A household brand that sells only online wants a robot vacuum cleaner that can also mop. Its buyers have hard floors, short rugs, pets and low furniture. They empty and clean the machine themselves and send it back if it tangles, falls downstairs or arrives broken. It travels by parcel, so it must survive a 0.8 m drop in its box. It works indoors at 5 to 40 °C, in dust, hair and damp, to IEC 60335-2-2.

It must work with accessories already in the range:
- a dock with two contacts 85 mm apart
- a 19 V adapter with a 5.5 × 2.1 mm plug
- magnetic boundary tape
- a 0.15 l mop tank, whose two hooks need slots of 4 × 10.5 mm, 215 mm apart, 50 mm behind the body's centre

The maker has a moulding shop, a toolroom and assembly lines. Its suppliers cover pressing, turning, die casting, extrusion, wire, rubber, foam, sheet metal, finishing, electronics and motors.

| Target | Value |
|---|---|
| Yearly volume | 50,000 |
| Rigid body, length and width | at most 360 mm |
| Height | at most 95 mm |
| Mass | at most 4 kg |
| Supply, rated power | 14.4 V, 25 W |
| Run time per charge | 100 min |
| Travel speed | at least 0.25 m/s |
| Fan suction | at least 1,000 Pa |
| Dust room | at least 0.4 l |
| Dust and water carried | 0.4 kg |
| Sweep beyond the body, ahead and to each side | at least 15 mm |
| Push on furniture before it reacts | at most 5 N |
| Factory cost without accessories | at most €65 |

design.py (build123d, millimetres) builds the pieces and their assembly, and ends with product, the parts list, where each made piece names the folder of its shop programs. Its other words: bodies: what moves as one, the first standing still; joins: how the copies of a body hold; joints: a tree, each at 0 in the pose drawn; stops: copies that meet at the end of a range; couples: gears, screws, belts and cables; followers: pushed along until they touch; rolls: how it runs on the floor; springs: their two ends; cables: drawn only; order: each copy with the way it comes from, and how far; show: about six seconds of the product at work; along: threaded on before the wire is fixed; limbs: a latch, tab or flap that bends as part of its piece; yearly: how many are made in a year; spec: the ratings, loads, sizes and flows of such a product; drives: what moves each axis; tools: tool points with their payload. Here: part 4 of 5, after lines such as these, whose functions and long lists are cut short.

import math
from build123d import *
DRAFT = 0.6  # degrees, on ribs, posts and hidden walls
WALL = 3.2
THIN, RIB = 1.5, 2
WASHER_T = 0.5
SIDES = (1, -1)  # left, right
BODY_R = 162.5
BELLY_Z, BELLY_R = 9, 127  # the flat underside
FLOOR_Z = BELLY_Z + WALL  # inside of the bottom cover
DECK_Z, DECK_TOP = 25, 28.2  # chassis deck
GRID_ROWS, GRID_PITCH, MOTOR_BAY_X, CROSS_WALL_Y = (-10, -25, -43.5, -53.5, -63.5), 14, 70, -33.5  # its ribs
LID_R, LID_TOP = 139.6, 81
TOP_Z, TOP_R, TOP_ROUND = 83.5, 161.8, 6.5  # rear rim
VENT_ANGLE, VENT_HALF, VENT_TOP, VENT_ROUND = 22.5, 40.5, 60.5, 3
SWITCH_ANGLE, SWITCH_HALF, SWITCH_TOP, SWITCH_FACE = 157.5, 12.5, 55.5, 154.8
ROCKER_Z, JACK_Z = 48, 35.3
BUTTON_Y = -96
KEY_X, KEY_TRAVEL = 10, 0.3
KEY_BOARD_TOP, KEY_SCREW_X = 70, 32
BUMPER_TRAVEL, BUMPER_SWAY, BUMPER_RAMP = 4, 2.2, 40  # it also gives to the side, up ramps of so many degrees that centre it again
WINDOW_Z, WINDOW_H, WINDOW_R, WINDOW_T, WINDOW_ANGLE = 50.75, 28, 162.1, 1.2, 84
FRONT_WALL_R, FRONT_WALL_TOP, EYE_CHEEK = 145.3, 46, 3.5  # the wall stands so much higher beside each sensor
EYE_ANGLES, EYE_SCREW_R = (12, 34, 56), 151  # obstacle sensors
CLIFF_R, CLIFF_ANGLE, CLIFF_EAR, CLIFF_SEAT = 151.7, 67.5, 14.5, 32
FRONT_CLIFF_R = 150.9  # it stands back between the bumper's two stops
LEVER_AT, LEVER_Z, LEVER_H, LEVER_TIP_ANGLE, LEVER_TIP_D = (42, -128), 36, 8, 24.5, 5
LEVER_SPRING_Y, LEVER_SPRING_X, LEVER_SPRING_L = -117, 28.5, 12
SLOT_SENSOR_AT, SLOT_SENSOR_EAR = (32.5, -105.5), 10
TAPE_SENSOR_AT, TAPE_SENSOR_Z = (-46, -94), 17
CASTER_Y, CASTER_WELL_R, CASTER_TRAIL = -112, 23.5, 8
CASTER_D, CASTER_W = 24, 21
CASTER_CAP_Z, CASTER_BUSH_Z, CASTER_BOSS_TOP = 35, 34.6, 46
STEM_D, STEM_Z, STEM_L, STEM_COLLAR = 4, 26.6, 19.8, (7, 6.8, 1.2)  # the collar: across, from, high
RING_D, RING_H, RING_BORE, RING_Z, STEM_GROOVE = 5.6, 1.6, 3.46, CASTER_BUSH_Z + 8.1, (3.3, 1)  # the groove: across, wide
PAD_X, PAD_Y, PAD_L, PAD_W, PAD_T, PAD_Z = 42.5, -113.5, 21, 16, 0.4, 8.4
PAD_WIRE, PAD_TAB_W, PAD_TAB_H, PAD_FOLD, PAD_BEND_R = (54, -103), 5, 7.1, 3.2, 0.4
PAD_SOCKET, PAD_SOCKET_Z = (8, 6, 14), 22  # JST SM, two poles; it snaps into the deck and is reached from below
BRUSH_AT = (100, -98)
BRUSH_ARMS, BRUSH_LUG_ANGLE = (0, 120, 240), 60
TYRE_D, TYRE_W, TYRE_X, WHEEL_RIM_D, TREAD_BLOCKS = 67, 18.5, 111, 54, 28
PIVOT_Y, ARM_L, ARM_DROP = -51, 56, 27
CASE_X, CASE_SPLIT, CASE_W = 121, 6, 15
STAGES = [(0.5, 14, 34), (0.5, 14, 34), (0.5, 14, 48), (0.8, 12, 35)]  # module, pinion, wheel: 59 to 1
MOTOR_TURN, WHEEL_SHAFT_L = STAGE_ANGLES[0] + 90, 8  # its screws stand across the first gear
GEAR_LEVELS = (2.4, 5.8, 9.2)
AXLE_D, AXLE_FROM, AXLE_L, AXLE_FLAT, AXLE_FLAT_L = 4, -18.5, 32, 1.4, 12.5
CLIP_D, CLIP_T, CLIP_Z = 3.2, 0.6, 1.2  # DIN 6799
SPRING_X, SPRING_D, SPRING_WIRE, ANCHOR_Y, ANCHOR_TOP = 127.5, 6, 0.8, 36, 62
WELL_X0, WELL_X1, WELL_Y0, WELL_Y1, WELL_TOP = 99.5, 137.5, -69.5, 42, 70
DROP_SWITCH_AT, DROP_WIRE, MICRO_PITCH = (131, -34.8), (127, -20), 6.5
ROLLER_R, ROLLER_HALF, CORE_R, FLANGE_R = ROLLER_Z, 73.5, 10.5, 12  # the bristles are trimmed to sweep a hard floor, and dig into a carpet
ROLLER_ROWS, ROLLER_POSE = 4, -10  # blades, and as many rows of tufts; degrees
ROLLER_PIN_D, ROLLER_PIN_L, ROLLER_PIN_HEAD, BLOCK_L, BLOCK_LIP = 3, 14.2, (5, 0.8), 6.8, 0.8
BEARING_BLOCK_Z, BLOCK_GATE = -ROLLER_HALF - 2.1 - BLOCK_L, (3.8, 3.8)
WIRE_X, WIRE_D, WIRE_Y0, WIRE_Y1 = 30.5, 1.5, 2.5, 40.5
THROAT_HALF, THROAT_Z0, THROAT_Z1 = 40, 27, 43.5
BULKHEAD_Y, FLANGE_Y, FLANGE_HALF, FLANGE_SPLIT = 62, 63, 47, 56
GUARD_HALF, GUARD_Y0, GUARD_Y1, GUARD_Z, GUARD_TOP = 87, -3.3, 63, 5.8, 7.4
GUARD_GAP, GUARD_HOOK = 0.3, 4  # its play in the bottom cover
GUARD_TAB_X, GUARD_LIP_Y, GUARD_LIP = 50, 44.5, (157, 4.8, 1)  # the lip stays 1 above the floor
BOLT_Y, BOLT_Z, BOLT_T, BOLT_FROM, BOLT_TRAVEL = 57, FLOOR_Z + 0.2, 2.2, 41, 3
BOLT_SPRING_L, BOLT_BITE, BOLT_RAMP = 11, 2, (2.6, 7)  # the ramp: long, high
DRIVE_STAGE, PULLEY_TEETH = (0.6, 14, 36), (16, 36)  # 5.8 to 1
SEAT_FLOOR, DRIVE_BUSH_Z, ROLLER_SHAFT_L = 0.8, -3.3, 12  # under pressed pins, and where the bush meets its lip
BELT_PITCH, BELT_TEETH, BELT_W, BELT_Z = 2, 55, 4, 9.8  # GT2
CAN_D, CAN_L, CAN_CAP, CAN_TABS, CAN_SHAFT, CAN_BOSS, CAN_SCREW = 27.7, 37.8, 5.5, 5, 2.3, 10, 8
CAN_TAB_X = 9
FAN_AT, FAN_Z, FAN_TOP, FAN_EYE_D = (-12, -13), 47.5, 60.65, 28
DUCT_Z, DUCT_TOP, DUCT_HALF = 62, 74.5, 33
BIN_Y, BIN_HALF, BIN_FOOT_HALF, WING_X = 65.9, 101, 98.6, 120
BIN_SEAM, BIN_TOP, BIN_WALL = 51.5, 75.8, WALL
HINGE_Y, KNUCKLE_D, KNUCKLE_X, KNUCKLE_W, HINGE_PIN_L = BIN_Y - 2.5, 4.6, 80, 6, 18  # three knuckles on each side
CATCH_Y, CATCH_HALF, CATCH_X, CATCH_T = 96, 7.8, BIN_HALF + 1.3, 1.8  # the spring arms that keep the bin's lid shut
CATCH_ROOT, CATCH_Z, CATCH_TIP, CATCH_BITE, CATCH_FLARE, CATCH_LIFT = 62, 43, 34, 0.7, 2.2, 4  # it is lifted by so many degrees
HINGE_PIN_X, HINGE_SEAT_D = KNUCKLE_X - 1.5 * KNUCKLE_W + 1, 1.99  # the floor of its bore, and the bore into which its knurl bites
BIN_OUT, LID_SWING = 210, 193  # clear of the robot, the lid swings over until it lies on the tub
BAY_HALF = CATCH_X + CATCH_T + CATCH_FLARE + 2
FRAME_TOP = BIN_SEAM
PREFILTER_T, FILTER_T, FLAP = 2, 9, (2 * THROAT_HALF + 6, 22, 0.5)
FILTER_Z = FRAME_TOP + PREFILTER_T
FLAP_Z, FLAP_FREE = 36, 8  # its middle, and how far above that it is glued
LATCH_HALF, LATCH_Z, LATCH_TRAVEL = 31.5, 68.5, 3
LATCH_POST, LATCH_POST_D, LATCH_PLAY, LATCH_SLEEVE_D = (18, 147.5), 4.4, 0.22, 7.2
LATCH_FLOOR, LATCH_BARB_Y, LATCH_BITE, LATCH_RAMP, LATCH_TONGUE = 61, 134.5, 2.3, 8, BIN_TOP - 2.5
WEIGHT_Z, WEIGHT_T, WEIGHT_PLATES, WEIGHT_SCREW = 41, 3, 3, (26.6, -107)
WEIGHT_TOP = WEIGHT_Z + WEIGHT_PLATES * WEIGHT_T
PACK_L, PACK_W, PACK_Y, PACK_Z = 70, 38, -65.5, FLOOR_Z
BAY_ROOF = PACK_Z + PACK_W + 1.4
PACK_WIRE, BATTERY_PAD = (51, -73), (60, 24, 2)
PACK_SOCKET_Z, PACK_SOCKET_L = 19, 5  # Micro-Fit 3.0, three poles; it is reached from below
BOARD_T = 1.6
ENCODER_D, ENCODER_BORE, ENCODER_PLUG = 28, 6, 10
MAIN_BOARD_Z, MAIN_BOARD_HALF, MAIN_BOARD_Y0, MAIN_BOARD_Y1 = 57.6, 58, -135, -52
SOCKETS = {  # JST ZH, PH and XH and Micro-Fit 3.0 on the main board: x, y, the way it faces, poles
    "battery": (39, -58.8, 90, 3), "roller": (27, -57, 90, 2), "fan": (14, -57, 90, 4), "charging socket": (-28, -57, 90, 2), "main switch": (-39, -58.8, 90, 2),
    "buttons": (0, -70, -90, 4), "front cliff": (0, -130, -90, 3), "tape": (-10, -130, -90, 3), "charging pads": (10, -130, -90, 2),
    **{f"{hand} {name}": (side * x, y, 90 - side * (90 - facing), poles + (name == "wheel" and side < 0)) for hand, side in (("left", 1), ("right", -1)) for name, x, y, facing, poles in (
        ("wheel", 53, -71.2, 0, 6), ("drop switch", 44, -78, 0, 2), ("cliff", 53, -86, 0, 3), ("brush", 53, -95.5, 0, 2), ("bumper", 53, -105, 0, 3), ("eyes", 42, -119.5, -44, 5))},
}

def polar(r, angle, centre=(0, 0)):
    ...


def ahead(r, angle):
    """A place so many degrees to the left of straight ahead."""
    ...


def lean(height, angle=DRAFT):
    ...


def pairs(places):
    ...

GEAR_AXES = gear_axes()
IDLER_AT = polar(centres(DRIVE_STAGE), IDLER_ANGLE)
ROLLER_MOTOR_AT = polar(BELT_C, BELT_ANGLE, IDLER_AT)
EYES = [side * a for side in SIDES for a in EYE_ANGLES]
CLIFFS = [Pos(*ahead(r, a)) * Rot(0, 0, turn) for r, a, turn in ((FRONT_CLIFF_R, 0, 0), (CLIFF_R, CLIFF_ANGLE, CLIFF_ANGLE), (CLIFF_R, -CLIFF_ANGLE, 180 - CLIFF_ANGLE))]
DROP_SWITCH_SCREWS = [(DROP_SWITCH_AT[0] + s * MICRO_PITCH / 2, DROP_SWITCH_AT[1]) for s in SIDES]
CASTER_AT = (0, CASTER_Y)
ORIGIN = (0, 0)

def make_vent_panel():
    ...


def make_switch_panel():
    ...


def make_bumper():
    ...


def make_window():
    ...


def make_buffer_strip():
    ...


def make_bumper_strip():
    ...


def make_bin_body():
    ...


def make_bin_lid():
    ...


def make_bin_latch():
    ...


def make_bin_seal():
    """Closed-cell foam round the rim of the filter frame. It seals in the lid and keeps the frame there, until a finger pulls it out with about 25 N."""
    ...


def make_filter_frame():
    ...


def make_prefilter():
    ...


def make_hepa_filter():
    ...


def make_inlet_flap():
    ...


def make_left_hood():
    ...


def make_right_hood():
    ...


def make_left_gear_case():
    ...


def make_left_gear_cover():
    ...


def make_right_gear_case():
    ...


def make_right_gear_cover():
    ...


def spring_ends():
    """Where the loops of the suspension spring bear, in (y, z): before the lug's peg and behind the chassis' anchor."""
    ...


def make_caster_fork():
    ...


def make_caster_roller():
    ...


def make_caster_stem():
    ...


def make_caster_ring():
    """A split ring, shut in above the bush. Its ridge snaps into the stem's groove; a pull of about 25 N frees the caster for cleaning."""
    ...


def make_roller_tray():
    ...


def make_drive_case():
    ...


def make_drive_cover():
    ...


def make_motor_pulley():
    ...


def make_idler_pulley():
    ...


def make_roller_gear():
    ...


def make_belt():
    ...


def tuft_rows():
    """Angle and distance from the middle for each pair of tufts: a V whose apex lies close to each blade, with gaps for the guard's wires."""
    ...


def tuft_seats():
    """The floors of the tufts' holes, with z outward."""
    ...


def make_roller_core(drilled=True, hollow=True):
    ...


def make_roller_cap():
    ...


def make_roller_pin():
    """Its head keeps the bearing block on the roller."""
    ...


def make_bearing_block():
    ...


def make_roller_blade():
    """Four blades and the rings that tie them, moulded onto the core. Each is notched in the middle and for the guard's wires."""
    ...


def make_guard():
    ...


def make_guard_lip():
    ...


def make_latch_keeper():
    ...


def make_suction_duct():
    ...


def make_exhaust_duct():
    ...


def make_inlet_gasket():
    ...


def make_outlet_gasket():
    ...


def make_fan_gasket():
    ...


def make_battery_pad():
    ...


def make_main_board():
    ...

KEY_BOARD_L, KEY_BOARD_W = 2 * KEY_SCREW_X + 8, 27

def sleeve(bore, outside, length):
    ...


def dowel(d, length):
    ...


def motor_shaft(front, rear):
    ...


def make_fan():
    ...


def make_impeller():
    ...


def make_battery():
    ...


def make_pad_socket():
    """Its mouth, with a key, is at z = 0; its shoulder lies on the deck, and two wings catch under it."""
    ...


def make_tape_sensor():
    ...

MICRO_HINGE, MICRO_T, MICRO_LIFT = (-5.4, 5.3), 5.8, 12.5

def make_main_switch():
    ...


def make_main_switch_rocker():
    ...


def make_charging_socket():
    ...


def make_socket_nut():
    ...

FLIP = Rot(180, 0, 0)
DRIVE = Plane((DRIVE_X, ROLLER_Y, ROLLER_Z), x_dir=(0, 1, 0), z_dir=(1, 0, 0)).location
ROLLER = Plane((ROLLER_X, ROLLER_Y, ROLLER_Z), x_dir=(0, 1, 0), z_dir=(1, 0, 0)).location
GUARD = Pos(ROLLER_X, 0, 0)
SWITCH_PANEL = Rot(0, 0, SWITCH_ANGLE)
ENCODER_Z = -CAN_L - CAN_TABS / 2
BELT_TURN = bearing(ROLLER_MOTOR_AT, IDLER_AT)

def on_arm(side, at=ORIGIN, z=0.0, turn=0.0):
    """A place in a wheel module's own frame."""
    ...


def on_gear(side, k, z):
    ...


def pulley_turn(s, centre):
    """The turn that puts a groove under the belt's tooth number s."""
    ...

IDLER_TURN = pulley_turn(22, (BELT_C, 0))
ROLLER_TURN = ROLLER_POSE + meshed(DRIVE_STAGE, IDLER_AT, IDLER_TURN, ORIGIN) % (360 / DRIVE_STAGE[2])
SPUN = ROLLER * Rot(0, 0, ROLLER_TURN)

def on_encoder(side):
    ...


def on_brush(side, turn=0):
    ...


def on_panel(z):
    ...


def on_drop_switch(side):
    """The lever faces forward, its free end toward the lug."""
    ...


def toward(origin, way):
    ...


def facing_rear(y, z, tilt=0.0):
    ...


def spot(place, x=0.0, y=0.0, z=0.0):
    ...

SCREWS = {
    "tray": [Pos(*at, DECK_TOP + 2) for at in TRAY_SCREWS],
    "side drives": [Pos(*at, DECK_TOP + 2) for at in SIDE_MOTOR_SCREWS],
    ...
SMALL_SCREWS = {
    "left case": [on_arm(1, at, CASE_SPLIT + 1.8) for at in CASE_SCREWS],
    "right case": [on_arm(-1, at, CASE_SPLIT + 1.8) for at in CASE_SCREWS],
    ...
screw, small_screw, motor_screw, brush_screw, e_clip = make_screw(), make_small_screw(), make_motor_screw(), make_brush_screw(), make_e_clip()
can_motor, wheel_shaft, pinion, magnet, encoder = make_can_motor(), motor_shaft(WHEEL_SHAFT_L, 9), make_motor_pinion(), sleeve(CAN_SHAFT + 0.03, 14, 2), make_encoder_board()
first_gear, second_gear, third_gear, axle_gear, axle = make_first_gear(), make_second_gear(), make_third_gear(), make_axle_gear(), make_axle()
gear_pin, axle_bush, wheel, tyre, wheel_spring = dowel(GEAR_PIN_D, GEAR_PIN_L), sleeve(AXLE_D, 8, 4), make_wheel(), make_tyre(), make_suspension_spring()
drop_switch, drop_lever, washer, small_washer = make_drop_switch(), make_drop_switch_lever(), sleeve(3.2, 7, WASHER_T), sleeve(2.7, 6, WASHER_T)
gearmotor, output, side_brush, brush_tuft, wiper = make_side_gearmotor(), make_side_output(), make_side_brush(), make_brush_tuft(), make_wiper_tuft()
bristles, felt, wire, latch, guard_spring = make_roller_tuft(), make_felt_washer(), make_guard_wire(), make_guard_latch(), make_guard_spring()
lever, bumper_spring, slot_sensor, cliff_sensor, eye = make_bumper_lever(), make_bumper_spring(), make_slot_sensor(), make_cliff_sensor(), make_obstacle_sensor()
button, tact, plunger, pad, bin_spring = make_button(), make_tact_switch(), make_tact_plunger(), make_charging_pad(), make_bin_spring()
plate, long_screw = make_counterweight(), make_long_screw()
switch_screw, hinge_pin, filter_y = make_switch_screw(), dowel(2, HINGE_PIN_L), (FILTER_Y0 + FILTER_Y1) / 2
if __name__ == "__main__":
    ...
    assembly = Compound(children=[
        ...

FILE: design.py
        *[Pos(s * KEY_X, BUTTON_Y, KEY_BOARD_TOP) * tact for s in SIDES],  # Tact switch
        *[Pos(s * KEY_X, BUTTON_Y, KEY_BOARD_TOP) * plunger for s in SIDES],  # Tact plunger
        Rot(0, 0, VENT_ANGLE) * make_vent_panel(),  # Vent panel-1
        SWITCH_PANEL * make_switch_panel(),  # Switch panel-1
        on_panel(ROCKER_Z) * make_main_switch(),  # Main switch-1
        on_panel(ROCKER_Z) * make_main_switch_rocker(),  # Main switch rocker-1
        on_panel(JACK_Z) * make_charging_socket(),  # Charging socket-1
        on_panel(JACK_Z) * Pos(0, 0, -5.8) * make_socket_nut(),  # Socket nut-1
        Location() * make_bumper(),  # Bumper-1
        Location() * make_window(),  # Window-1
        Location() * make_buffer_strip(),  # Buffer strip-1
        Location() * make_bumper_strip(),  # Bumper strip-1
        *[Pos(s * LEVER_AT[0], LEVER_AT[1], LEVER_Z) * Rot(0, 90 - 90 * s, 0) * lever for s in SIDES],  # Bumper lever
        *[toward((s * LEVER_SPRING_X, LEVER_SPRING_Y, LEVER_Z), (s, 0, 0)) * bumper_spring for s in SIDES],  # Bumper spring
        *[Pos(*at, DECK_TOP) * slot_sensor for at in pairs([SLOT_SENSOR_AT])],  # Slot sensor
        *[place * cliff_sensor for place in CLIFFS],  # Cliff sensor
        *[Pos(*ahead(EYE_SCREW_R, a), FRONT_WALL_TOP) * Rot(0, 0, a) * eye for a in EYES],  # Obstacle sensor
        Pos(*TAPE_SENSOR_AT, TAPE_SENSOR_Z) * make_tape_sensor(),  # Tape sensor-1
        on_arm(1) * make_left_gear_case(),  # Left gear case-1
        on_arm(-1) * make_right_gear_case(),  # Right gear case-1
        on_arm(1) * make_left_gear_cover(),  # Left gear cover-1
        on_arm(-1) * make_right_gear_cover(),  # Right gear cover-1
        *[on_arm(s, turn=MOTOR_TURN) * can_motor for s in SIDES],  # Wheel motor
        *[on_arm(s) * wheel_shaft for s in SIDES],  # Wheel motor shaft
        *[on_encoder(s) * encoder for s in SIDES],  # Encoder board
        *[on_arm(s, z=ENCODER_Z - 6.2) * magnet for s in SIDES],  # Encoder magnet
        *[on_gear(s, 0, GEAR_LEVELS[0] - 0.2) * pinion for s in SIDES],  # Motor pinion
        *[on_gear(s, 1, GEAR_LEVELS[0]) * first_gear for s in SIDES],  # First gear
        *[on_gear(s, 2, GEAR_LEVELS[1]) * second_gear for s in SIDES],  # Second gear
        *[on_gear(s, 3, GEAR_LEVELS[0]) * third_gear for s in SIDES],  # Third gear
        *[on_gear(s, 4, GEAR_LEVELS[0]) * axle_gear for s in SIDES],  # Axle gear
        *[on_arm(s, at, SEAT_FLOOR) * gear_pin for s in SIDES for at in GEAR_AXES[1:4]],  # Gear pin
        *[on_arm(s, GEAR_AXES[4], AXLE_FROM) * axle for s in SIDES],  # Axle
        *[on_arm(s, GEAR_AXES[4], z) * axle_bush for s in SIDES for z in (-4.6, 9.7)],  # Axle bush
        *[on_arm(s, GEAR_AXES[4], TYRE_X - CASE_X) * wheel for s in SIDES],  # Wheel
        *[on_arm(s, GEAR_AXES[4], TYRE_X - CASE_X) * Rot(90 - 90 * s, 0, 0) * tyre for s in SIDES],  # Tyre
        *[on_arm(s, GEAR_AXES[4], AXLE_FROM + CLIP_Z + 0.03) * e_clip for s in SIDES],  # Clip
        *[toward((s * SPRING_X, *spring_ends()[0]), (0, 1, 0)) * wheel_spring for s in SIDES],  # Suspension spring
        Location() * make_left_hood(),  # Left hood-1
        Location() * make_right_hood(),  # Right hood-1
        *[on_drop_switch(s) * drop_switch for s in SIDES],  # Drop switch
        *[on_drop_switch(s) * drop_lever for s in SIDES],  # Drop switch lever
        *[Pos(*at, WELL_TOP - MICRO_T) * FLIP * switch_screw for at in pairs(DROP_SWITCH_SCREWS)],  # Switch screw
        Pos(*CASTER_AT) * make_caster_fork(),  # Caster fork-1
        Pos(*CASTER_AT, STEM_Z) * make_caster_stem(),  # Caster stem-1
        Pos(*CASTER_AT, CASTER_BUSH_Z) * sleeve(STEM_D, 8, 8),  # Caster bush-1
        Pos(*CASTER_AT, RING_Z) * make_caster_ring(),  # Caster ring-1
        toward((0, CASTER_Y + CASTER_TRAIL, CASTER_D / 2), (1, 0, 0)) * make_caster_roller(),  # Caster roller-1
        toward((-15, CASTER_Y + CASTER_TRAIL, CASTER_D / 2), (1, 0, 0)) * dowel(2, 30),  # Caster pin-1
        *[Pos(s * BRUSH_AT[0], BRUSH_AT[1]) * Rot(0, 0, 90 - 90 * s) * gearmotor for s in SIDES],  # Side gearmotor
        *[on_brush(s) * output for s in SIDES],  # Side gearmotor output
        *[on_brush(s) * side_brush for s in SIDES],  # Side brush
        *[on_brush(s, a) * brush_tuft for s in SIDES for a in BRUSH_ARMS],  # Brush tuft
        *[on_brush(s, BRUSH_LUG_ANGLE) * wiper for s in SIDES],  # Wiper tuft
        *[on_brush(s) * Pos(0, 0, 11.6) * FLIP * brush_screw for s in SIDES],  # Brush screw
        Location() * make_roller_tray(),  # Roller tray-1
        DRIVE * make_drive_case(),  # Drive case-1
        DRIVE * make_drive_cover(),  # Drive cover-1
        DRIVE * Pos(*ROLLER_MOTOR_AT) * Rot(0, 0, 90) * can_motor,  # Roller motor-1
        DRIVE * Pos(*ROLLER_MOTOR_AT) * motor_shaft(ROLLER_SHAFT_L, 0),  # Roller motor shaft-1
        DRIVE * Pos(*ROLLER_MOTOR_AT) * Rot(0, 0, pulley_turn(BELT_TEETH - 3, ORIGIN)) * make_motor_pulley(),  # Motor pulley-1
        DRIVE * Pos(*IDLER_AT) * Rot(0, 0, IDLER_TURN) * make_idler_pulley(),  # Idler pulley-1
        DRIVE * Pos(*IDLER_AT, SEAT_FLOOR) * dowel(3, 16),  # Idler pin-1
        DRIVE * Pos(*ROLLER_MOTOR_AT, BELT_Z) * Rot(0, 0, BELT_TURN) * make_belt(),  # Belt-1
        DRIVE * Rot(0, 0, ROLLER_TURN) * make_roller_gear(),  # Roller gear-1
        DRIVE * Pos(0, 0, DRIVE_BUSH_Z) * sleeve(12, 18, 8),  # Drive bush-1
        *[on_arm(s, polar(v * CAN_SCREW, MOTOR_TURN), THIN) * motor_screw for s in SIDES for v in SIDES],  # Motor screw
        *[DRIVE * Pos(*polar(s * CAN_SCREW, 90, ROLLER_MOTOR_AT), THIN) * motor_screw for s in SIDES],  # Motor screw
        SPUN * make_roller_core(),  # Roller core-1
        SPUN * Pos(0, 0, -ROLLER_HALF - 1.9) * make_roller_cap(),  # Roller cap-1
        SPUN * Pos(0, 0, 7.1 - ROLLER_HALF - ROLLER_PIN_L) * make_roller_pin(),  # Roller pin-1
        *[SPUN * Pos(0, 0, z) * felt for z in (-ROLLER_HALF - 1.8, ROLLER_HALF)],  # Felt washer
        SPUN * Rot(0, 0, -180 / ROLLER_ROWS) * make_roller_blade(),  # Roller blade-1
        *[SPUN * seat * bristles for seat in tuft_seats()],  # Roller tuft
        ROLLER * Pos(0, 0, BEARING_BLOCK_Z) * make_bearing_block(),  # Bearing block-1
        ROLLER * Pos(0, 0, BEARING_BLOCK_Z + BLOCK_L - BLOCK_LIP - 4) * sleeve(ROLLER_PIN_D, 6, 4),  # Roller bush-1
        GUARD * make_guard(),  # Guard-1
        *[GUARD * Pos(s * WIRE_X, 0) * wire for s in SIDES],  # Guard wire
        GUARD * facing_rear(GUARD_LIP_Y, GUARD_Z) * make_guard_lip(),  # Guard lip-1
        *[GUARD * Pos(0, BOLT_Y) * Rot(0, 0, a) * latch for a in (0, 180)],  # Guard latch

        *[GUARD * toward((s * BOLT_FROM, BOLT_Y, BOLT_Z + BOLT_T / 2 - 0.8), (-s, 0, 0)) * guard_spring for s in SIDES],  # Guard spring
        GUARD * make_latch_keeper(),  # Latch keeper-1
        Location() * make_fan(),  # Fan-1
        Pos(*FAN_AT) * make_impeller(),  # Fan impeller-1
        Pos(*FAN_AT, DUCT_Z - 2) * make_fan_gasket(),  # Fan gasket-1
        Location() * make_suction_duct(),  # Suction duct-1
        Location() * make_exhaust_duct(),  # Exhaust duct-1
        facing_rear(FLANGE_Y, (THROAT_Z0 + THROAT_Z1) / 2) * make_inlet_gasket(),  # Inlet gasket-1
        facing_rear(FLANGE_Y, (DUCT_Z + DUCT_TOP) / 2) * make_outlet_gasket(),  # Outlet gasket-1
        Location() * make_bin_body(),  # Bin body-1
        Location() * make_bin_lid(),  # Bin lid-1
        *[toward((s * HINGE_PIN_X, HINGE_Y, BIN_SEAM), (s, 0, 0)) * hinge_pin for s in SIDES],  # Hinge pin
        Location() * make_bin_latch(),  # Bin latch-1
        *[Pos(*at, LATCH_FLOOR + BIN_WALL) * bin_spring for at in pairs([LATCH_POST])],  # Bin spring
        Location() * make_filter_frame(),  # Filter frame-1
        Pos(0, 0, FRAME_TOP) * make_bin_seal(),  # Bin seal-1
        Pos(0, filter_y, FRAME_TOP) * make_prefilter(),  # Prefilter-1
        Pos(0, filter_y, FILTER_Z) * make_hepa_filter(),  # HEPA filter-1
        facing_rear(BIN_Y + BIN_WALL + lean(BIN_SEAM + 1 - FLAP_Z), FLAP_Z, DRAFT) * make_inlet_flap(),  # Inlet flap-1
        Pos(0, PACK_Y, PACK_Z + PACK_W / 2) * make_battery(),  # Battery-1
        Pos(0, PACK_Y, BAY_ROOF - 2) * make_battery_pad(),  # Battery pad-1
        *[Pos(s * PAD_X, PAD_Y, PAD_Z - PAD_T) * pad for s in SIDES],  # Charging pad
        Pos(*PAD_WIRE, PAD_SOCKET_Z) * make_pad_socket(),  # Pad socket-1
        *[Pos(0, 0, WEIGHT_Z + k * WEIGHT_T) * plate for k in range(WEIGHT_PLATES)],  # Counterweight
        *[Pos(*at, WEIGHT_TOP) * long_screw for at in pairs([WEIGHT_SCREW])],  # Long screw
        Pos(0, 0, MAIN_BOARD_Z) * make_main_board(),  # Main board-1
        *[place * Pos(0, 0, -WASHER_T) * washer for place in SCREWS["levers"]],  # Washer
        *[place * Pos(0, 0, -WASHER_T) * small_washer for place in SMALL_SCREWS["latch"] + SMALL_SCREWS["anchors"]],  # Small washer
        *[place * screw for places in SCREWS.values() for place in places],  # Screw
        *[place * small_screw for places in SMALL_SCREWS.values() for place in places],  # Small screw
    ])


# ---- The product

def made(name, material, finish, **more):
    return {name: {"folder": name.lower().replace(" ", "_"), "material": material, "finish": finish, **more}}


def bought(name, what, material, finish, grams, **more):
    return {name: {"bought": what, "material": material, "finish": finish, "grams": grams, **more}}


def copies(name, *numbers):
    return [f"{name}-{n}" for n in numbers]


def brush_tufts(n):
    return [*copies("Brush tuft", 3 * n - 2, 3 * n - 1, 3 * n), f"Wiper tuft-{n}"]


def screws(group):
    """The copies of one group of thread-forming screws."""
    name, groups = ("Screw", SCREWS) if group in SCREWS else ("Small screw", SMALL_SCREWS)
    first = sum(len(places) for places in list(groups.values())[:list(groups).index(group)]) + 1
    return copies(name, *range(first, first + len(groups[group])))


def put(names, way=None, travel=40, **more):
    step = {"put": [names] if isinstance(names, str) else names, **more}
    return {**step, "from": list(way), "travel": travel} if way else step


def hinge(name, on, at, axis, **more):
    return {"name": name, "type": "hinge", "on": on, "moves": name, "at": list(at), "axis": list(axis), **more}


def slide(name, on, at, axis, travel, **more):
    return {**hinge(name, on, at, axis, range=[0, travel], **more), "type": "slide"}


UP, DOWN, LEFT, RIGHT, FORWARD, BACK = (0, 0, 1), (0, 0, -1), (1, 0, 0), (-1, 0, 0), (0, -1, 0), (0, 1, 0)
HANDS = [("left", 1, 1), ("right", -1, 2)]  # name, side, number of the copy
GLOSS, MATT, INNER, SMOKE, BLUE, WHITE = "#1d1c1f plastic", "#28282b plastic", "#161618 plastic", "#2e2e33 plastic", "#1b6c9c plastic", "#e9e6dc plastic"
CAN_THREADS = [{"male": False, "d": 2.5, "pitch": 0.45, "from": [s * CAN_SCREW, 0, 0], "to": [s * CAN_SCREW, 0, -3]} for s in SIDES]
WHEEL_MOTOR = "brushed DC motor 385, 14.4 V, 5400 rpm, 1.5 A at stall, with knurled front shaft and plain rear shaft"
ROLLER_MOTOR = "vented brushed DC motor, 385 can, 14.4 V, 9500 rpm, 2.5 A at stall, with knurled shaft"
SIDE_MOTOR = "side brush gear motor 14.4 V 1.5 W, 45 to 1 gearbox, 150 rpm"
BLOWER = "centrifugal blower with brushless motor 14.4 V 10 W, 15000 rpm, 1200 Pa, driver and ball bearings"
MICROSWITCH = "lever microswitch 12.8 x 6.5 x 5.8, 1 A, two holes 6.5 apart"
ROCKER = "rectangular rocker switch 15 x 10.5, cut-out 13.5 x 8.5, 1-pole, 6 A"
TACT = "tactile switch 6 x 6 x 7.3 with square head 2.4, surface mount, 1.6 N"
GEAR_BODIES = ["rotor", "first gear", "second gear", "third gear", "wheel"]
GEAR_PIECES = ["Motor pinion", "First gear", "Second gear", "Third gear", "Axle gear"]
PANEL_OUT = (*polar(1, SWITCH_ANGLE), 0)

PIECES = {
    **made("Chassis", "PC-ABS", INNER), **made("Bottom cover", "ABS", MATT), **made("Top shell", "PC-ABS", GLOSS), **made("Lid", "PC-ABS", "#333136 plastic"),
    **made("Bezel", "ABS", "chrome"), **made("Button", "ABS", GLOSS), **made("Vent panel", "PC-ABS", GLOSS), **made("Switch panel", "PC-ABS", INNER),
    **made("Bumper", "PC-ABS", GLOSS), **made("Window", "PC", "#141115 plastic"), **made("Buffer strip", "rubber EPDM", "black rubber"), **made("Bumper strip", "ABS", MATT),
    **made("Bumper lever", "acetal (POM)", WHITE), **made("Bumper spring", "stainless steel 304", "stainless steel"),
    **made("Left gear case", "PA6-GF30", INNER), **made("Right gear case", "PA6-GF30", INNER), **made("Left gear cover", "PA6-GF30", INNER), **made("Right gear cover", "PA6-GF30", INNER),
    **made("Motor pinion", "PA6", WHITE), **made("First gear", "acetal (POM)", WHITE), **made("Second gear", "PA6", WHITE), **made("Third gear", "acetal (POM)", WHITE), **made("Axle gear", "PA6", WHITE),
    **made("Axle", "stainless steel 303", "stainless steel"), **made("Wheel", "ABS", INNER), **made("Tyre", "TPE", "black rubber"), **made("Suspension spring", "spring steel", "steel"),
    **made("Left hood", "ABS", INNER), **made("Right hood", "ABS", INNER),
    **made("Caster fork", "acetal (POM)", INNER), **made("Caster roller", "PA6", MATT), **made("Caster stem", "bolt steel 23MnB4", "zinc steel"), **made("Caster ring", "acetal (POM)", WHITE), **made("Side brush", "PP", BLUE),
    **made("Roller tray", "ABS", INNER), **made("Drive case", "PA6-GF30", INNER), **made("Drive cover", "PA6-GF30", INNER),
    **made("Motor pulley", "acetal (POM)", WHITE), **made("Idler pulley", "acetal (POM)", WHITE), **made("Roller gear", "PA6", WHITE),
    **made("Roller core", "ABS", BLUE), **made("Roller cap", "ABS", BLUE), **made("Roller blade", "TPE", BLUE), **made("Roller pin", "bolt steel 23MnB4", "nickel"),
    **made("Felt washer", "felt", "grey felt"), **made("Bearing block", "acetal (POM)", MATT),
    **made("Guard", "ABS", SMOKE), **made("Guard wire", "stainless steel 304", "stainless steel", set=True), **made("Guard lip", "rubber EPDM", "black rubber"), **made("Guard latch", "acetal (POM)", BLUE),
    **made("Guard spring", "stainless steel 304", "stainless steel"), **made("Latch keeper", "ABS", SMOKE),
    **made("Suction duct", "ABS", INNER), **made("Exhaust duct", "ABS", INNER), **made("Fan gasket", "foam", "black foam"), **made("Inlet gasket", "foam", "black foam"), **made("Outlet gasket", "foam", "black foam"),
    **made("Bin body", "PC", SMOKE), **made("Bin lid", "PC", SMOKE), **made("Bin latch", "PC-ABS", GLOSS), **made("Bin spring", "stainless steel 304", "stainless steel"),
    **made("Filter frame", "ABS", BLUE), **made("Bin seal", "foam", "black foam"), **made("Prefilter", "foam", "grey foam"), **made("Inlet flap", "rubber EPDM", "black rubber", flexible=True), **made("Battery pad", "foam", "black foam"),
    **made("Counterweight", "steel DC01", "zinc steel"),
    **made("Charging pad", "brass C260", "nickel", set=True), **made("Main board", "FR4", "green"), **made("Button board", "FR4", "green"), **made("Encoder board", "FR4", "green"),
    **bought("Wheel motor", WHEEL_MOTOR, "steel", "zinc steel", 75, threads=CAN_THREADS), **bought("Wheel motor shaft", WHEEL_MOTOR, "steel", "steel", 1.8),
    **bought("Roller motor", ROLLER_MOTOR, "steel", "zinc steel", 75, threads=CAN_THREADS), **bought("Roller motor shaft", ROLLER_MOTOR, "steel", "steel", 1.6),
    **bought("Side gearmotor", SIDE_MOTOR, "steel", WHITE, 62),
    **bought("Side gearmotor output", SIDE_MOTOR, "brass", "brass", 7, threads=[{"male": False, "d": 3, "pitch": 0.5, "from": [0, 0, 13.2], "to": [0, 0, 20]}]),
    **bought("Fan", BLOWER, "PBT", INNER, 115), **bought("Fan impeller", BLOWER, "PBT", WHITE, 20),
    **bought("Battery", "lithium-ion pack 14.4 V 3200 mAh, 5 A, four 18650 cells, with protection board, thermistor and socket", "PVC", "#2c5fb0 plastic", 222),
    **bought("Pad socket", "connector JST SM, 2 poles, keyed, with wings for a panel", "PA6", "black plastic", 0.6),
    **bought("Encoder magnet", "ferrite ring magnet 14 x 2.3 x 2, 8 poles", "ferrite", "#3a3a3a plastic", 1.4),
    **bought("Drop switch", MICROSWITCH, "pbt", "black plastic", 0.5), **bought("Drop switch lever", MICROSWITCH, "stainless steel 301", "stainless steel", 0.1),
    **bought("Main switch", ROCKER, "pa66", "black plastic", 1.4), **bought("Main switch rocker", ROCKER, "pa66", "black plastic", 0.5),
    **bought("Tact switch", TACT, "pa6", "black plastic", 0.25), **bought("Tact plunger", TACT, "pom", "grey plastic", 0.03),
    **bought("Cliff sensor", "infrared cliff sensor module 3.3 V", "PC", "#4a4a50 plastic", 3), **bought("Obstacle sensor", "infrared obstacle and dock sensor module 3.3 V", "PC", "black plastic", 1.5),
    **bought("Slot sensor", "slotted optical sensor 3.3 V, 5 mm gap", "PC", "black plastic", 1), **bought("Tape sensor", "Hall sensor module 3.3 V for magnetic tape", "FR4", "green", 0.8),
    **bought("Axle bush", "sintered bronze bush 4 x 8 x 4", "sintered bronze", "bronze", 1), **bought("Caster bush", "sintered bronze bush 4 x 8 x 8", "sintered bronze", "bronze", 2),
    **bought("Drive bush", "sintered bronze bush 12 x 18 x 8", "sintered bronze", "bronze", 7.5), **bought("Roller bush", "sintered bronze bush 3 x 6 x 4", "sintered bronze", "bronze", 0.6),
    **bought("Belt", "timing belt round-tooth 2 mm, 4 wide, endless, 110 long, 55 teeth", "rubber", "black rubber", 0.6, flexible=True),
    **bought("Brush tuft", "nylon bristle bundle, 0.2 filament, 70 long", "PA6", "black plastic", 0.4, flexible=True),
    **bought("Wiper tuft", "nylon bristle bundle, 0.2 filament, 10 long", "PA6", "black plastic", 0.05, flexible=True),
    **bought("Roller tuft", "nylon bristle bundle, 0.2 filament, folded to 13 long, with its anchor wire", "PA6", "black plastic", 0.05, flexible=True),
    **bought("Hinge pin", "knurled hinge pin 2 x 18, straight knurl at its outer end", "stainless steel 303", "stainless steel", 0.4),
    **bought("HEPA filter", "pleated HEPA filter 136 x 46 x 9", "paper", "white paper", 14),
    "Charging socket": {"bought": "JACK 5.5x2.1"}, "Socket nut": {"bought": "ISO4035 M8x1"}, "Clip": {"bought": "DIN6799 3.2"},
    "Gear pin": {"bought": "ISO2338 2x14"}, "Caster pin": {"bought": "ISO2338 2x30"}, "Idler pin": {"bought": "ISO2338 3x16"},
    "Screw": {"bought": "TAPPING 2.9x9.5"}, "Long screw": {"bought": "TAPPING 2.9x16"}, "Small screw": {"bought": "TAPPING 2.2x6.5"}, "Switch screw": {"bought": "TAPPING 1.8x10"},
    "Motor screw": {"bought": "ISO7045 M2.5x4"}, "Brush screw": {"bought": "ISO7045 M3x6"},  # both with a locking patch
    "Washer": {"bought": "ISO7089 M3"}, "Small washer": {"bought": "ISO7089 M2.5"},
}

ROLLER_TUFTS = copies("Roller tuft", *range(1, len(tuft_seats()) + 1))
BODIES = {
    "frame": ["Chassis-1"],
    "bumper": ["Bumper-1", "Window-1", "Buffer strip-1", "Bumper strip-1", *screws("strip")],
    "caster": ["Caster fork-1", "Caster stem-1", "Caster pin-1", "Caster ring-1"],
    "caster roller": ["Caster roller-1"],
    "roller": ["Roller core-1", "Roller cap-1", "Roller pin-1", "Roller gear-1", *copies("Felt washer", 1, 2), "Roller blade-1", *ROLLER_TUFTS],
    "idler": ["Idler pulley-1"],
    "roller rotor": ["Roller motor shaft-1", "Motor pulley-1"],
    "fan": ["Fan impeller-1"],
    "main switch": ["Main switch rocker-1"],
    "bin": ["Bin body-1", "Inlet flap-1", *copies("Hinge pin", 1, 2)],
    "bin lid": ["Bin lid-1", "Filter frame-1", "Bin seal-1", "Prefilter-1", "HEPA filter-1", *copies("Bin spring", 1, 2)],
    "bin latch": ["Bin latch-1", *copies("Small washer", 1, 2), *screws("latch")],
}
JOINTS = [
    slide("bumper", "frame", (0, -BODY_R, WINDOW_Z), BACK, BUMPER_TRAVEL),
    hinge("caster", "frame", (*CASTER_AT, CASTER_BUSH_Z + 4), UP),
    hinge("caster roller", "caster", (0, CASTER_Y + CASTER_TRAIL, CASTER_D / 2), LEFT),
    hinge("roller", "frame", spot(ROLLER), LEFT),  # it sweeps rearward, over the lip and up into the throat
    hinge("idler", "frame", spot(DRIVE, *IDLER_AT, 9), LEFT),
    hinge("roller rotor", "frame", spot(DRIVE, *ROLLER_MOTOR_AT), LEFT),
    hinge("fan", "frame", (*FAN_AT, FAN_Z), DOWN),
    hinge("main switch", "frame", spot(on_panel(ROCKER_Z), z=0.75), UP, range=[0, 22]),
    slide("bin", "frame", (0, BIN_Y + 30, DECK_TOP), BACK, BIN_OUT, comes_out=True, after={"bin latch": LATCH_TRAVEL}),
    hinge("bin lid", "bin", (KNUCKLE_X, HINGE_Y, BIN_SEAM), LEFT, range=[0, LID_SWING], holds_by="hand", after={"bin latch": LATCH_TRAVEL, "bin": BIN_OUT, "left catch": CATCH_LIFT, "right catch": CATCH_LIFT}),
    slide("bin latch", "bin lid", (0, LATCH_POST[1], LATCH_FLOOR + 1), DOWN, LATCH_TRAVEL),
]
COUPLES = [
    {"follows": "idler", "drive": "roller", "ratio": -DRIVE_STAGE[2] / DRIVE_STAGE[1], "between": ["Idler pulley-1", "Roller gear-1"]},
    {"follows": "roller rotor", "drive": "idler", "between": ["Motor pulley-1", "Idler pulley-1"], "belt": "Belt-1"},
]
DRIVES = [
    {"joint": "roller", "by": ["Roller motor-1", "Roller motor shaft-1"], "rated": 0.04, "peak": 0.12, "speed": 8000},
    {"joint": "fan", "by": ["Fan-1", "Fan impeller-1"], "rated": 0.005, "peak": 0.01, "speed": 90000},
]
JOINS = [
    ["Lid-1", "Top shell-1", "glue"], ["Window-1", "Bumper-1", "glue"], ["Buffer strip-1", "Bumper-1", "glue"], ["Main switch-1", "Switch panel-1", "snap"], ["Pad socket-1", "Chassis-1", "snap"],
    ["Caster stem-1", "Caster fork-1", "press"], ["Caster pin-1", "Caster fork-1", "snap"], ["Caster bush-1", "Chassis-1", "press"], ["Caster ring-1", "Caster stem-1", "snap"],
    ["Drive bush-1", "Drive case-1", "press"], ["Idler pin-1", "Drive case-1", "press"], ["Motor pulley-1", "Roller motor shaft-1", "press"],
    ["Roller cap-1", "Roller core-1", "weld"], ["Roller pin-1", "Roller cap-1", "press"], ["Roller bush-1", "Bearing block-1", "press"],
    ["Felt washer-1", "Roller cap-1", "glue"], ["Felt washer-2", "Roller core-1", "glue"], ["Roller blade-1", "Roller core-1", "overmould"], *([name, "Roller core-1", "press"] for name in ROLLER_TUFTS),
    ["Guard wire-1", "Guard-1", "stake"], ["Guard wire-2", "Guard-1", "stake"], ["Guard lip-1", "Guard-1", "glue"],
    ["Fan gasket-1", "Suction duct-1", "glue"], ["Inlet gasket-1", "Roller tray-1", "glue"], ["Outlet gasket-1", "Suction duct-1", "glue"], ["Battery pad-1", "Chassis-1", "glue"],
    *([name, "Bin body-1", "press"] for name in copies("Hinge pin", 1, 2)), ["Inlet flap-1", "Bin body-1", "glue"], ["Bin seal-1", "Filter frame-1", "glue"], ["Bin seal-1", "Bin lid-1", "press"],
]
STOPS = [{"joint": "bumper", "at": at, "between": ["Bumper strip-1", "Chassis-1"]} for at in (0, BUMPER_TRAVEL)]
STOPS += [{"joint": "bumper", "at": BUMPER_TRAVEL, "between": ["Bumper-1", "Chassis-1"]}]
STOPS += [{"joint": "bin latch", "at": 0, "between": ["Small washer-1", "Bin lid-1"]}, {"joint": "bin latch", "at": LATCH_TRAVEL, "between": ["Bin latch-1", "Bin lid-1"]}]
STOPS += [{"joint": "bin lid", "at": at, "between": ["Bin lid-1", "Bin body-1"]} for at in (0, LID_SWING)]
LIMBS = [{"name": "flap", "of": "Inlet flap-1", "box": [[-FLAP[0], -FLAP_FREE, -1], [FLAP[0], FLAP[1], 2]], "at": [0, BIN_Y + BIN_WALL + FLAP[2], FLAP_Z + FLAP_FREE], "axis": [1, 0, 0], "range": [0, 60]}]
FOLLOWERS, SPRINGS, MODULE_STEPS = [], [], []

for hand, side, n in HANDS:
    case, cover, hood, arm = f"{hand.title()} gear case-1", f"{hand.title()} gear cover-1", f"{hand.title()} hood-1", f"{hand} arm"
    pins, bushes, motor_screws = copies("Gear pin", 3 * n - 2, 3 * n - 1, 3 * n), copies("Axle bush", 2 * n - 1, 2 * n), copies("Motor screw", 2 * n - 1, 2 * n)
    tufts, outward, inward = brush_tufts(n), (side, 0, 0), (-side, 0, 0)
    BODIES |= {
        arm: [case, cover, f"Wheel motor-{n}", f"Encoder board-{n}", *pins, *bushes, *motor_screws, *screws(f"{hand} case")],
        f"{hand} rotor": [f"Wheel motor shaft-{n}", f"Motor pinion-{n}", f"Encoder magnet-{n}"],
        **{f"{hand} {body}": [f"{piece}-{n}"] for body, piece in zip(GEAR_BODIES[1:4], GEAR_PIECES[1:4])},
        f"{hand} wheel": [f"{piece}-{n}" for piece in ("Axle gear", "Axle", "Wheel", "Tyre", "Clip")],
        f"{hand} drop switch": [f"Drop switch lever-{n}"],
        f"{hand} brush": [f"Side gearmotor output-{n}", f"Side brush-{n}", f"Brush screw-{n}", *tufts],
        f"{hand} bumper lever": [f"Bumper lever-{n}"],
        f"{hand} button": [f"Button-{n}", f"Tact plunger-{n}"],
        f"{hand} guard latch": [f"Guard latch-{n}"],
    }
    JOINTS += [
        hinge(arm, "frame", spot(on_arm(side), z=-12), RIGHT, range=[0, ARM_DROP], lifted=True),
        *(hinge(f"{hand} {body}", arm, spot(on_arm(side, at, 6)), LEFT) for body, at in zip(GEAR_BODIES, GEAR_AXES)),
        hinge(f"{hand} drop switch", "frame", spot(on_drop_switch(side), *MICRO_HINGE, MICRO_T / 2), (0, 0, -side), range=[0, 10.5]),
        hinge(f"{hand} brush", "frame", spot(on_brush(side), z=DECK_Z), (0, 0, -side)),
        hinge(f"{hand} bumper lever", "frame", (side * LEVER_AT[0], LEVER_AT[1], LEVER_Z), (0, 0, side), range=[0, 15]),
        slide(f"{hand} button", "frame", (side * KEY_X, BUTTON_Y, LID_TOP - 2), DOWN, KEY_TRAVEL),
        slide(f"{hand} guard latch", "frame", spot(GUARD, side * (BOLT_FROM + 25), BOLT_Y, BOLT_Z + 1), inward, BOLT_TRAVEL),
    ]
    COUPLES += [{"follows": f"{hand} {GEAR_BODIES[k]}", "drive": f"{hand} {GEAR_BODIES[k + 1]}", "ratio": -STAGES[k][2] / STAGES[k][1],
                 "between": [f"{GEAR_PIECES[k]}-{n}", f"{GEAR_PIECES[k + 1]}-{n}"]} for k in (3, 2, 1, 0)]
    DRIVES += [{"joint": f"{hand} wheel", "by": [f"Wheel motor-{n}", f"Wheel motor shaft-{n}"], "rated": 0.18, "peak": 0.5, "speed": 480},
               {"joint": f"{hand} brush", "by": [f"Side gearmotor-{n}", f"Side gearmotor output-{n}"], "rated": 0.03, "peak": 0.1, "speed": 900}]
    JOINS += [*([pin, case, "press"] for pin in pins), [bushes[0], case, "press"], [bushes[1], cover, "press"],
              [f"Motor pinion-{n}", f"Wheel motor shaft-{n}", "press"], [f"Encoder magnet-{n}", f"Wheel motor shaft-{n}", "glue"], [f"Encoder board-{n}", f"Wheel motor-{n}", "solder"],
              [f"Axle gear-{n}", f"Axle-{n}", "overmould"], [f"Tyre-{n}", f"Wheel-{n}", "overmould"], [f"Clip-{n}", f"Axle-{n}", "snap"],
              *([f"Side brush-{n}", name, "overmould"] for name in tufts), [f"Tact switch-{n}", "Button board-1", "solder"], [f"Button-{n}", f"Tact plunger-{n}", "press"], [f"Charging pad-{n}", "Bottom cover-1", "stake"]]
    STOPS += [{"joint": arm, "at": 0, "between": [cover, hood]}, {"joint": arm, "at": ARM_DROP, "between": [case, hood]}]
    FOLLOWERS += [{"joint": f"{hand} bumper lever", "between": [f"Bumper lever-{n}", "Bumper-1"], "toward": -1},
                  {"joint": f"{hand} drop switch", "between": [f"Drop switch lever-{n}", case], "toward": -1}]
    x0, x1 = sorted((side * (CATCH_X - 0.5), side * BAY_HALF))
    LIMBS += [{"name": f"{hand} catch", "of": "Bin lid-1", "box": [[x0, CATCH_Y - CATCH_HALF - 1, CATCH_TIP - 1], [x1, CATCH_Y + CATCH_HALF + 1, CATCH_ROOT - 1]],
               "at": [side * (CATCH_X + CATCH_T / 2), CATCH_Y, CATCH_ROOT - 1], "axis": [0, -side, 0], "range": [0, CATCH_LIFT]}]
    SPRINGS += [
        {"copy": f"Suspension spring-{n}", "from": [arm, [side * SPRING_X, *spring_ends()[0]]], "to": ["frame", [side * SPRING_X, *spring_ends()[1]]]},
        {"copy": f"Bumper spring-{n}", "from": ["frame", [side * LEVER_SPRING_X, LEVER_SPRING_Y, LEVER_Z]], "to": [f"{hand} bumper lever", [side * (LEVER_SPRING_X + LEVER_SPRING_L), LEVER_SPRING_Y, LEVER_Z]]},
        {"copy": f"Guard spring-{n}", "from": [f"{hand} guard latch", spot(GUARD, side * BOLT_FROM, BOLT_Y, BOLT_Z + 0.3)], "to": ["frame", spot(GUARD, side * (BOLT_FROM - BOLT_SPRING_L), BOLT_Y, BOLT_Z + 0.3)]},
        {"copy": f"Bin spring-{n}", "from": ["bin lid", [side * LATCH_POST[0], LATCH_POST[1], LATCH_FLOOR + BIN_WALL]], "to": ["bin latch", [side * LATCH_POST[0], LATCH_POST[1], TOP_Z - WALL]]},
    ]
    MODULE_STEPS += [
        {"group": f"{hand} wheel module", "steps": [
            put(case), put(pins, outward), put(bushes[0], inward), put([f"Wheel motor-{n}", f"Wheel motor shaft-{n}"], inward, 60), put(motor_screws, outward),
            put(f"Encoder board-{n}", inward), put(f"Encoder magnet-{n}", inward), put(f"Motor pinion-{n}", outward), put(f"First gear-{n}", outward), put(f"Second gear-{n}", outward),
            {"group": f"{hand} axle", "steps": [put(f"Axle-{n}"), put(f"Axle gear-{n}", outward)]}, put(f"@{hand} axle", outward, 50), put(f"Third gear-{n}", outward),
            {"group": f"{hand} cover", "steps": [put(cover), put(bushes[1], inward)]}, put(f"@{hand} cover", outward), put(screws(f"{hand} case"), outward),
            {"group": f"{hand} tyred wheel", "steps": [put(f"Wheel-{n}"), put(f"Tyre-{n}", inward)]}, put(f"@{hand} tyred wheel", inward, 80), put(f"Clip-{n}", path=[[0, -4.3, 0], [-side * 60, 0, 0]])]},
        put(f"@{hand} wheel module", UP, 90), put(f"Suspension spring-{n}", UP),
        {"group": f"{hand} hood", "steps": [put(hood), put([f"Drop switch-{n}", f"Drop switch lever-{n}"], DOWN), put(copies("Switch screw", 2 * n - 1, 2 * n), DOWN)]},
        put(f"@{hand} hood", UP, 60), put(screws("hoods")[2 * n - 2:2 * n], UP, 60), put(f"Small washer-{n + 2}", UP), put(screws("anchors")[n - 1], UP),
        put([f"Side gearmotor-{n}", f"Side gearmotor output-{n}"], UP, 70), put(f"Bumper lever-{n}", UP, 50), put(f"Bumper spring-{n}", path=[[0, 0, 50]]), put(f"Washer-{n}", UP),
    ]

ORDER = [
    put("Chassis-1"), put("Caster ring-1", DOWN), put("Caster bush-1", DOWN),
    {"group": "caster", "steps": [put("Caster fork-1"), put("Caster stem-1", UP),
                                  {"group": "caster wheel", "steps": [put("Caster roller-1"), put("Caster pin-1", LEFT)]}, put("@caster wheel", DOWN)]},
    put("@caster", DOWN, 50),
    {"group": "roller unit", "steps": [
        put("Roller tray-1"),
        {"group": "roller drive", "steps": [
            put("Drive case-1"), put(["Drive bush-1", "Idler pin-1"], LEFT), put(["Roller motor-1", "Roller motor shaft-1"], RIGHT), put(copies("Motor screw", 5, 6), LEFT),
            put("Roller gear-1", LEFT), put("Idler pulley-1", LEFT), put("Belt-1", LEFT), put("Motor pulley-1", LEFT), put("Drive cover-1", LEFT), put(screws("drive cover"), LEFT)]},
        put("@roller drive", LEFT, 60), put(screws("drive"), RIGHT, 15), put("Inlet gasket-1", BACK)]},
    put("@roller unit", UP, 90), put(screws("tray"), UP, 60),
    put(copies("Slot sensor", 1, 2), UP, 50), put(screws("slots"), UP, 50),
    *MODULE_STEPS, put(screws("side drives") + screws("levers"), UP, 60),
    put(copies("Cliff sensor", 1, 2, 3), UP, 70), put(screws("cliffs"), UP, 60), put(copies("Obstacle sensor", *range(1, 7)), UP), put(screws("eyes"), UP),
    put("Tape sensor-1", DOWN), put(screws("tape"), DOWN),
    put("Exhaust duct-1", UP), put(["Fan-1", "Fan impeller-1"], UP, 50), put(screws("fan") + screws("exhaust"), UP),
    {"group": "duct", "steps": [put("Suction duct-1"), put("Fan gasket-1", DOWN), put("Outlet gasket-1", BACK)]}, put("@duct", UP), put(screws("duct"), UP),
    *(put(f"Counterweight-{k + 1}", UP) for k in range(WEIGHT_PLATES)), put(copies("Long screw", 1, 2), UP), put("Pad socket-1", UP, 50),
    put("Main board-1", UP), put(screws("board"), UP),
    {"group": "switch panel", "steps": [put("Switch panel-1"), put(["Main switch-1", "Main switch rocker-1"], PANEL_OUT), put("Charging socket-1", PANEL_OUT), put("Socket nut-1", [-v for v in PANEL_OUT])]},
    put("@switch panel", PANEL_OUT), put("Vent panel-1", (*polar(1, VENT_ANGLE), 0)),
    {"group": "bin", "steps": [
        put("Bin body-1"), put("Inlet flap-1", path=[[0, 10, 0], [0, 0, 40]]),
        {"group": "bin top", "steps": [
            put("Bin lid-1"), put(copies("Bin spring", 1, 2), UP), put("Bin latch-1", UP), put(copies("Small washer", 1, 2), DOWN), put(screws("latch"), DOWN),
            {"group": "filter", "steps": [put("Filter frame-1"), put("Bin seal-1", UP), put("Prefilter-1", UP), put("HEPA filter-1", UP)]}, put("@filter", DOWN)]},
        put("@bin top", UP), put("Hinge pin-1", LEFT), put("Hinge pin-2", RIGHT)]},
    put("@bin", BACK, 110),
    {"group": "top", "steps": [
        put("Top shell-1"),
        {"group": "keys", "steps": [put("Button board-1"), put(["Tact switch-1", "Tact plunger-1"], UP), put(["Tact switch-2", "Tact plunger-2"], UP)]},
        put("@keys", DOWN, 60), put(screws("keys"), DOWN, 60), put(copies("Button", 1, 2), UP), put("Bezel-1", UP), put("Lid-1", UP)]},
    put("@top", UP, 70), put(screws("shell"), DOWN, 70),
    {"group": "bumper", "steps": [put("Bumper-1"), put("Window-1", FORWARD, 160), put("Buffer strip-1", FORWARD, 160)]},
    put("@bumper", FORWARD, 170), put("Bumper strip-1", DOWN), put(screws("strip"), DOWN),
    put("Battery pad-1", DOWN, 60), put("Battery-1", DOWN, 60),
    {"group": "roller", "steps": [
        put("Roller core-1"), put("Roller blade-1", UP), put("Roller cap-1", RIGHT), put("Felt washer-1", RIGHT), put("Felt washer-2", LEFT),
        *(put(ROLLER_TUFTS[2 * k:2 * k + 2], (0, *polar(1, ROLLER_TURN + angle)), 20) for k, (angle, _) in enumerate(tuft_rows())),
        {"group": "idle bearing", "steps": [put("Bearing block-1"), put("Roller bush-1", RIGHT), put("Roller pin-1", RIGHT)]}, put("@idle bearing", RIGHT)]},
    put("@roller", path=[[-4.5, 0, 0], [0, 0, -60]]),
    {"group": "underside", "steps": [
        put("Bottom cover-1"), put(copies("Charging pad", 1, 2), DOWN),
        {"group": "guard", "steps": [put("Guard-1"), put(copies("Guard wire", 1, 2), DOWN), put("Guard lip-1", DOWN)]},
        put("@guard", turn={"at": [0, GUARD_Y0 - GUARD_GAP, BELLY_Z], "axis": list(LEFT), "angle": -10}, path=[[0, GUARD_HOOK + 0.6, 0], [0, 0, -30]]),
        put(copies("Guard latch", 1, 2), UP), put(copies("Guard spring", 1, 2), UP), put("Latch keeper-1", UP), put(screws("keeper"), UP)]},
    put("@underside", DOWN, 50), put(screws("cover"), DOWN),
    *(step for hand, side, n in HANDS for step in (
        {"group": f"{hand} brush", "steps": [put(brush_tufts(n)), put(f"Side brush-{n}", UP)]}, put(f"@{hand} brush", DOWN), put(f"Brush screw-{n}", DOWN))),
]


def lead(d, colours, points, spread=(0, 0, 0), ends=(), body="frame"):
    """Wires side by side through points, the first of which lies on body; ends gives each wire a start of its own."""
    cables = []
    for k, colour in enumerate(colours):
        way = [Vector(*p) for p in (ends[k] if ends else [])] + [Vector(*p) + Vector(*spread) * (k - (len(colours) - 1) / 2) for p in points]
        runs = [(b - a).normalized() for a, b in zip(way, way[1:])]
        headings = [(a + b).normalized() for a, b in zip(runs[:1] + runs, runs + runs[-1:])]
        through = [[body if n == 0 else "frame", [round(v, 2) for v in p], [round(v, 2) for v in h]] for n, (p, h) in enumerate(zip(way, headings))]
        cables.append({"d": d, "finish": f"{colour} plastic", "through": through})
    return cables


def plug(socket):
    """The bow in which a lead comes up past the main board's edge and down into its plug."""
    x, y, facing, _ = SOCKETS[socket]
    r, z = 5, MAIN_BOARD_Z + BOARD_T + 7.6
    return [(*polar(r + r * math.cos(math.radians(a)), facing, (x, y)), z + r * math.sin(math.radians(a))) for a in (0, 45, 90, 135, 180)] + [(x, y, MAIN_BOARD_Z + BOARD_T)]


def heavy_plug(socket):
    """The way into a Micro-Fit plug, which lies level at the main board's rear edge."""
    x, z = SOCKETS[socket][0], MAIN_BOARD_Z + BOARD_T + 2.4
    return [(x, MAIN_BOARD_Y1 + 12, z - 4.5), (x, MAIN_BOARD_Y1 + 10.5, z - 1.4), (x, MAIN_BOARD_Y1 + 7, z), (x, MAIN_BOARD_Y1 - 4, z), (x, MAIN_BOARD_Y1 - 9, MAIN_BOARD_Z + BOARD_T)]


def sided(side, *points):
    return [(side * x, y, z) for x, y, z in points]


def beside_eye(side, angle):
    return (*ahead(FRONT_WALL_R + 0.4, side * angle), FRONT_WALL_TOP + EYE_CHEEK + 2)


# Rails: +BATT, 14.4 V from the pack, 1.5 A running, 3.9 A labouring and 4.6 A as the roller starts, through the 5 A fuse F1, Micro-Fit plugs (8.5 A) and the 6 A main switch, which cuts all drives;
#   +19V, 0.6 A from the charging pads or the socket, each behind its diode, through the resettable fuse F2 to the charger U2 (0.49 A, 16.8 V, with the pack's thermistor);
#   +3V3, 0.2 A from converter U1, which runs from either rail.
# Wheel motors: H-bridges U4 and U5 (3.6 A, limited to 0.6 A), with their encoders on the wheel leads. Drop switches: inputs of controller U3, own leads.
# Roller motor: Q4 (5.7 A) on an XH plug (3 A), with a shunt, cut off at 1.8 A in a jam. Side motors: Q5 and Q6, each with a shunt and a resettable fuse. Fan: own driver on +BATT, speed and tacho on U3.
# Cliff, obstacle, bumper and tape sensors and the buttons: +3V3 and inputs of U3, each on its lead. There is no brake.
# The buttons' lead lies in a loop, so that it is plugged in with the top shell held up; so do the pads' wires, for the bottom cover.
POWER, SIGNAL, PAD_TAB = ("red", "black"), ("grey",), (PAD_X + PAD_L / 2 - 1.5, PAD_Y, FLOOR_Z + PAD_T)

CABLES = [
    *lead(1.6, ("red", "yellow", "black"), [*((x, PACK_WIRE[1], PACK_SOCKET_Z) for x in (PACK_L / 2 + 1, PACK_L / 2 + PACK_SOCKET_L + 4)), (50, -73, 25), (48.5, -71, 38), (43.5, -59, 46), (41, -46, 49.5), (39.3, -41, 52.5), *heavy_plug("battery")], (1.3, -1.2, 0)),
    *lead(1.6, ("red", "red"), [(-112, 52, 49), (-97, 52, 49), (-90, 42, 49), (-86, -8, 48), (-64, -27, 46), (-50, -28.5, 45.5), (-43, -33, 48), (-39.5, -38.5, 52.5), *heavy_plug("main switch")], (1.8, 0, 1),
          [[spot(on_panel(ROCKER_Z), x, 0, z) for z in (-16.5, -21)] for x in (0, 5)]),
    *lead(1.2, POWER, [(-112, 55, 37), (-97, 54, 38), (-90, 42, 40), (-86, -10, 41), (-64, -27, 41), (-48, -28.5, 41), (-38, -34, 42), (-33, -39.5, 46.5), (-31, -40.8, 53), (-29, -44, 59), *plug("charging socket")], (1.4, 0, 1),
          [[spot(on_panel(JACK_Z), x, 0, z) for z in (-13, -18)] for x in (-1.8, 1.8)]),
    *lead(1.2, POWER, [(28, -32, 56), (27.5, -44, 60), *plug("roller")], (1.6, 0, 0),
          [[spot(DRIVE, *polar(s * CAN_TAB_X, 90, ROLLER_MOTOR_AT), -CAN_L - CAN_TABS), (29, -17, z), (28.5, -24, z + rise)] for s, z, rise in ((1, 52, 2), (-1, 36, 10))]),
    *lead(1.2, (*POWER, "blue", "yellow"), [(FAN_AT[0], FAN_AT[1] - 12, 41), (-9, -31, 41), (2, -36, 42), (12, -39, 50), (14, -45, 60), *plug("fan")], (1.3, 0, 0.4)),
    *lead(0.8, ("red", "yellow", "white", "black"), [(0, BUTTON_Y + KEY_BOARD_W / 2 - 3, KEY_BOARD_TOP + 1), (-1.5, -79, 71.7), (-10, -75.5, 73), (-30, -76, 74.2), (-55, -80, 74.2), (-72, -77, 74), (-83, -66, 73), (-82, -51, 73),
                                                    (-70, -44, 73.5), (-56, -50, 74.2), (-42, -62, 74.2), (-25, -68, 74.2), (-9, -70, 73.8), (-2.5, -70, 71.5), *plug("buttons")[-2:]], (1, 0, 0.3)),
    *lead(1.4, SIGNAL, [(0, -FRONT_CLIFF_R, CLIFF_SEAT + 1.5), (0, -151, 46), (0, -146, 53.5), (0, -140.5, 59), *plug("front cliff")]),
    *lead(1.4, SIGNAL, [(TAPE_SENSOR_AT[0] - 4, -96, 16.3), (-54, -98, 17.5), (-55, -101.5, 25), (-54, -103, 38), (-47, -114, 48), (-35, -129, 52.5), (-24, -136.5, 53), (-14, -139, 54), (-10, -140, 59), *plug("tape")]),
    *lead(1.2, POWER, [(*PAD_WIRE, PAD_SOCKET_Z + PAD_SOCKET[2]), (53.5, -104.5, 42), (47, -114, 48), (35, -129, 52.5), (24, -136.5, 53), (14, -139, 54), (10, -140, 59), *plug("charging pads")], (1.2, 1, 0)),
    *lead(1.2, POWER, [(PAD_WIRE[0], PAD_WIRE[1] - 0.5, PAD_SOCKET_Z + z) for z in (0, 6)], (-2.5, 0, 0),
          [[PAD_TAB, *((*polar(12, -90 - 45 * k, (44, -105)), 14.2 + 0.3 * k) for k in range(12)), (54.5, -100.5, 18.6)],
           sided(-1, PAD_TAB, (50, -106, 14), (42, -103, 14.5), (34, -108, 15), (31, -120, 17), (25, -131.5, 20.5), (13, -138.5, 22.8), (0, -140.3, 23)) + [(13, -138.5, 22.8), (25, -131.5, 21), (36, -121, 20.5), (45, -111, 19), (50.5, -105.5, 19)]]),
]
for hand, side, n in HANDS:
    CABLES += [
        *lead(0.9, ("red", "orange", "yellow", "white", "black", "blue"), [*sided(side, (72.5, -62, 32), (67, -64, 43), (64, -68, 58)), *plug(f"{hand} wheel")], (0, 1, 0),
              [[spot(on_encoder(side), side * (k - 2.5), -ENCODER_PLUG, BOARD_T)] for k in range(6)], f"{hand} arm"),
        *lead(1, ("yellow", "yellow"), [*sided(side, (DROP_SWITCH_AT[0], DROP_SWITCH_AT[1] + 5, 67.1), (129.5, -24.5, 67.3), (*DROP_WIRE, 71), (123.5, -17.5, 74.4), (116, -16, 74.4), (97, -18, 74.4), (85, -25, 68), (81, CROSS_WALL_Y, 65), (71, -51, 63), (66, -72, 61)),
                                 *plug(f"{hand} drop switch")], (side * 0.8, -0.8, 0)),
        *lead(1.4, SIGNAL, [*sided(side, (*ahead(CLIFF_R, CLIFF_ANGLE), CLIFF_SEAT + 1.5), (140.3, -59.5, 42), (136, -70, 52), (128, -76, 60), (118, -75.4, 62), (110, -81, 63), (98, -83, 64), (76, -83, 63), (66, -87, 62)), *plug(f"{hand} cliff")]),
        *lead(1.2, POWER, [*sided(side, (68, -97, 63)), *plug(f"{hand} brush")[1:]], (0, 1.6, 0),
              [sided(side, (BRUSH_AT[0] - 21, BRUSH_AT[1] + s * 9, 61), (74, BRUSH_AT[1] + s * 6, 61)) for s in (-1, 1)]),
        *lead(1.4, SIGNAL, [*sided(side, (SLOT_SENSOR_AT[0] + 1.8, -109.7, DECK_TOP + 12), (36, -108, 47), (42, -105, 53.5), (55, -107, 53.5), (62, -108, 59)), *plug(f"{hand} bumper")]),
        *lead(1.4, SIGNAL, [beside_eye(side, a) for a in (EYE_ANGLES[2] - 2.9, 45, EYE_ANGLES[1] + 2.9)]),
        *lead(1.4, SIGNAL, [*sided(side, (51.5, -130, 57)), *plug(f"{hand} eyes")], (side * 1.2, 1.2, 0), [[beside_eye(side, a) for a in (EYE_ANGLES[0] + 2.9, 18)]]),
        *lead(1.4, SIGNAL, [*(beside_eye(side, a) for a in (EYE_ANGLES[1] - 2.9, 25)), *sided(side, (53, -128.5, 57)), *((x + side * 1.2, y + 1.2, z) for x, y, z in plug(f"{hand} eyes"))]),
    ]
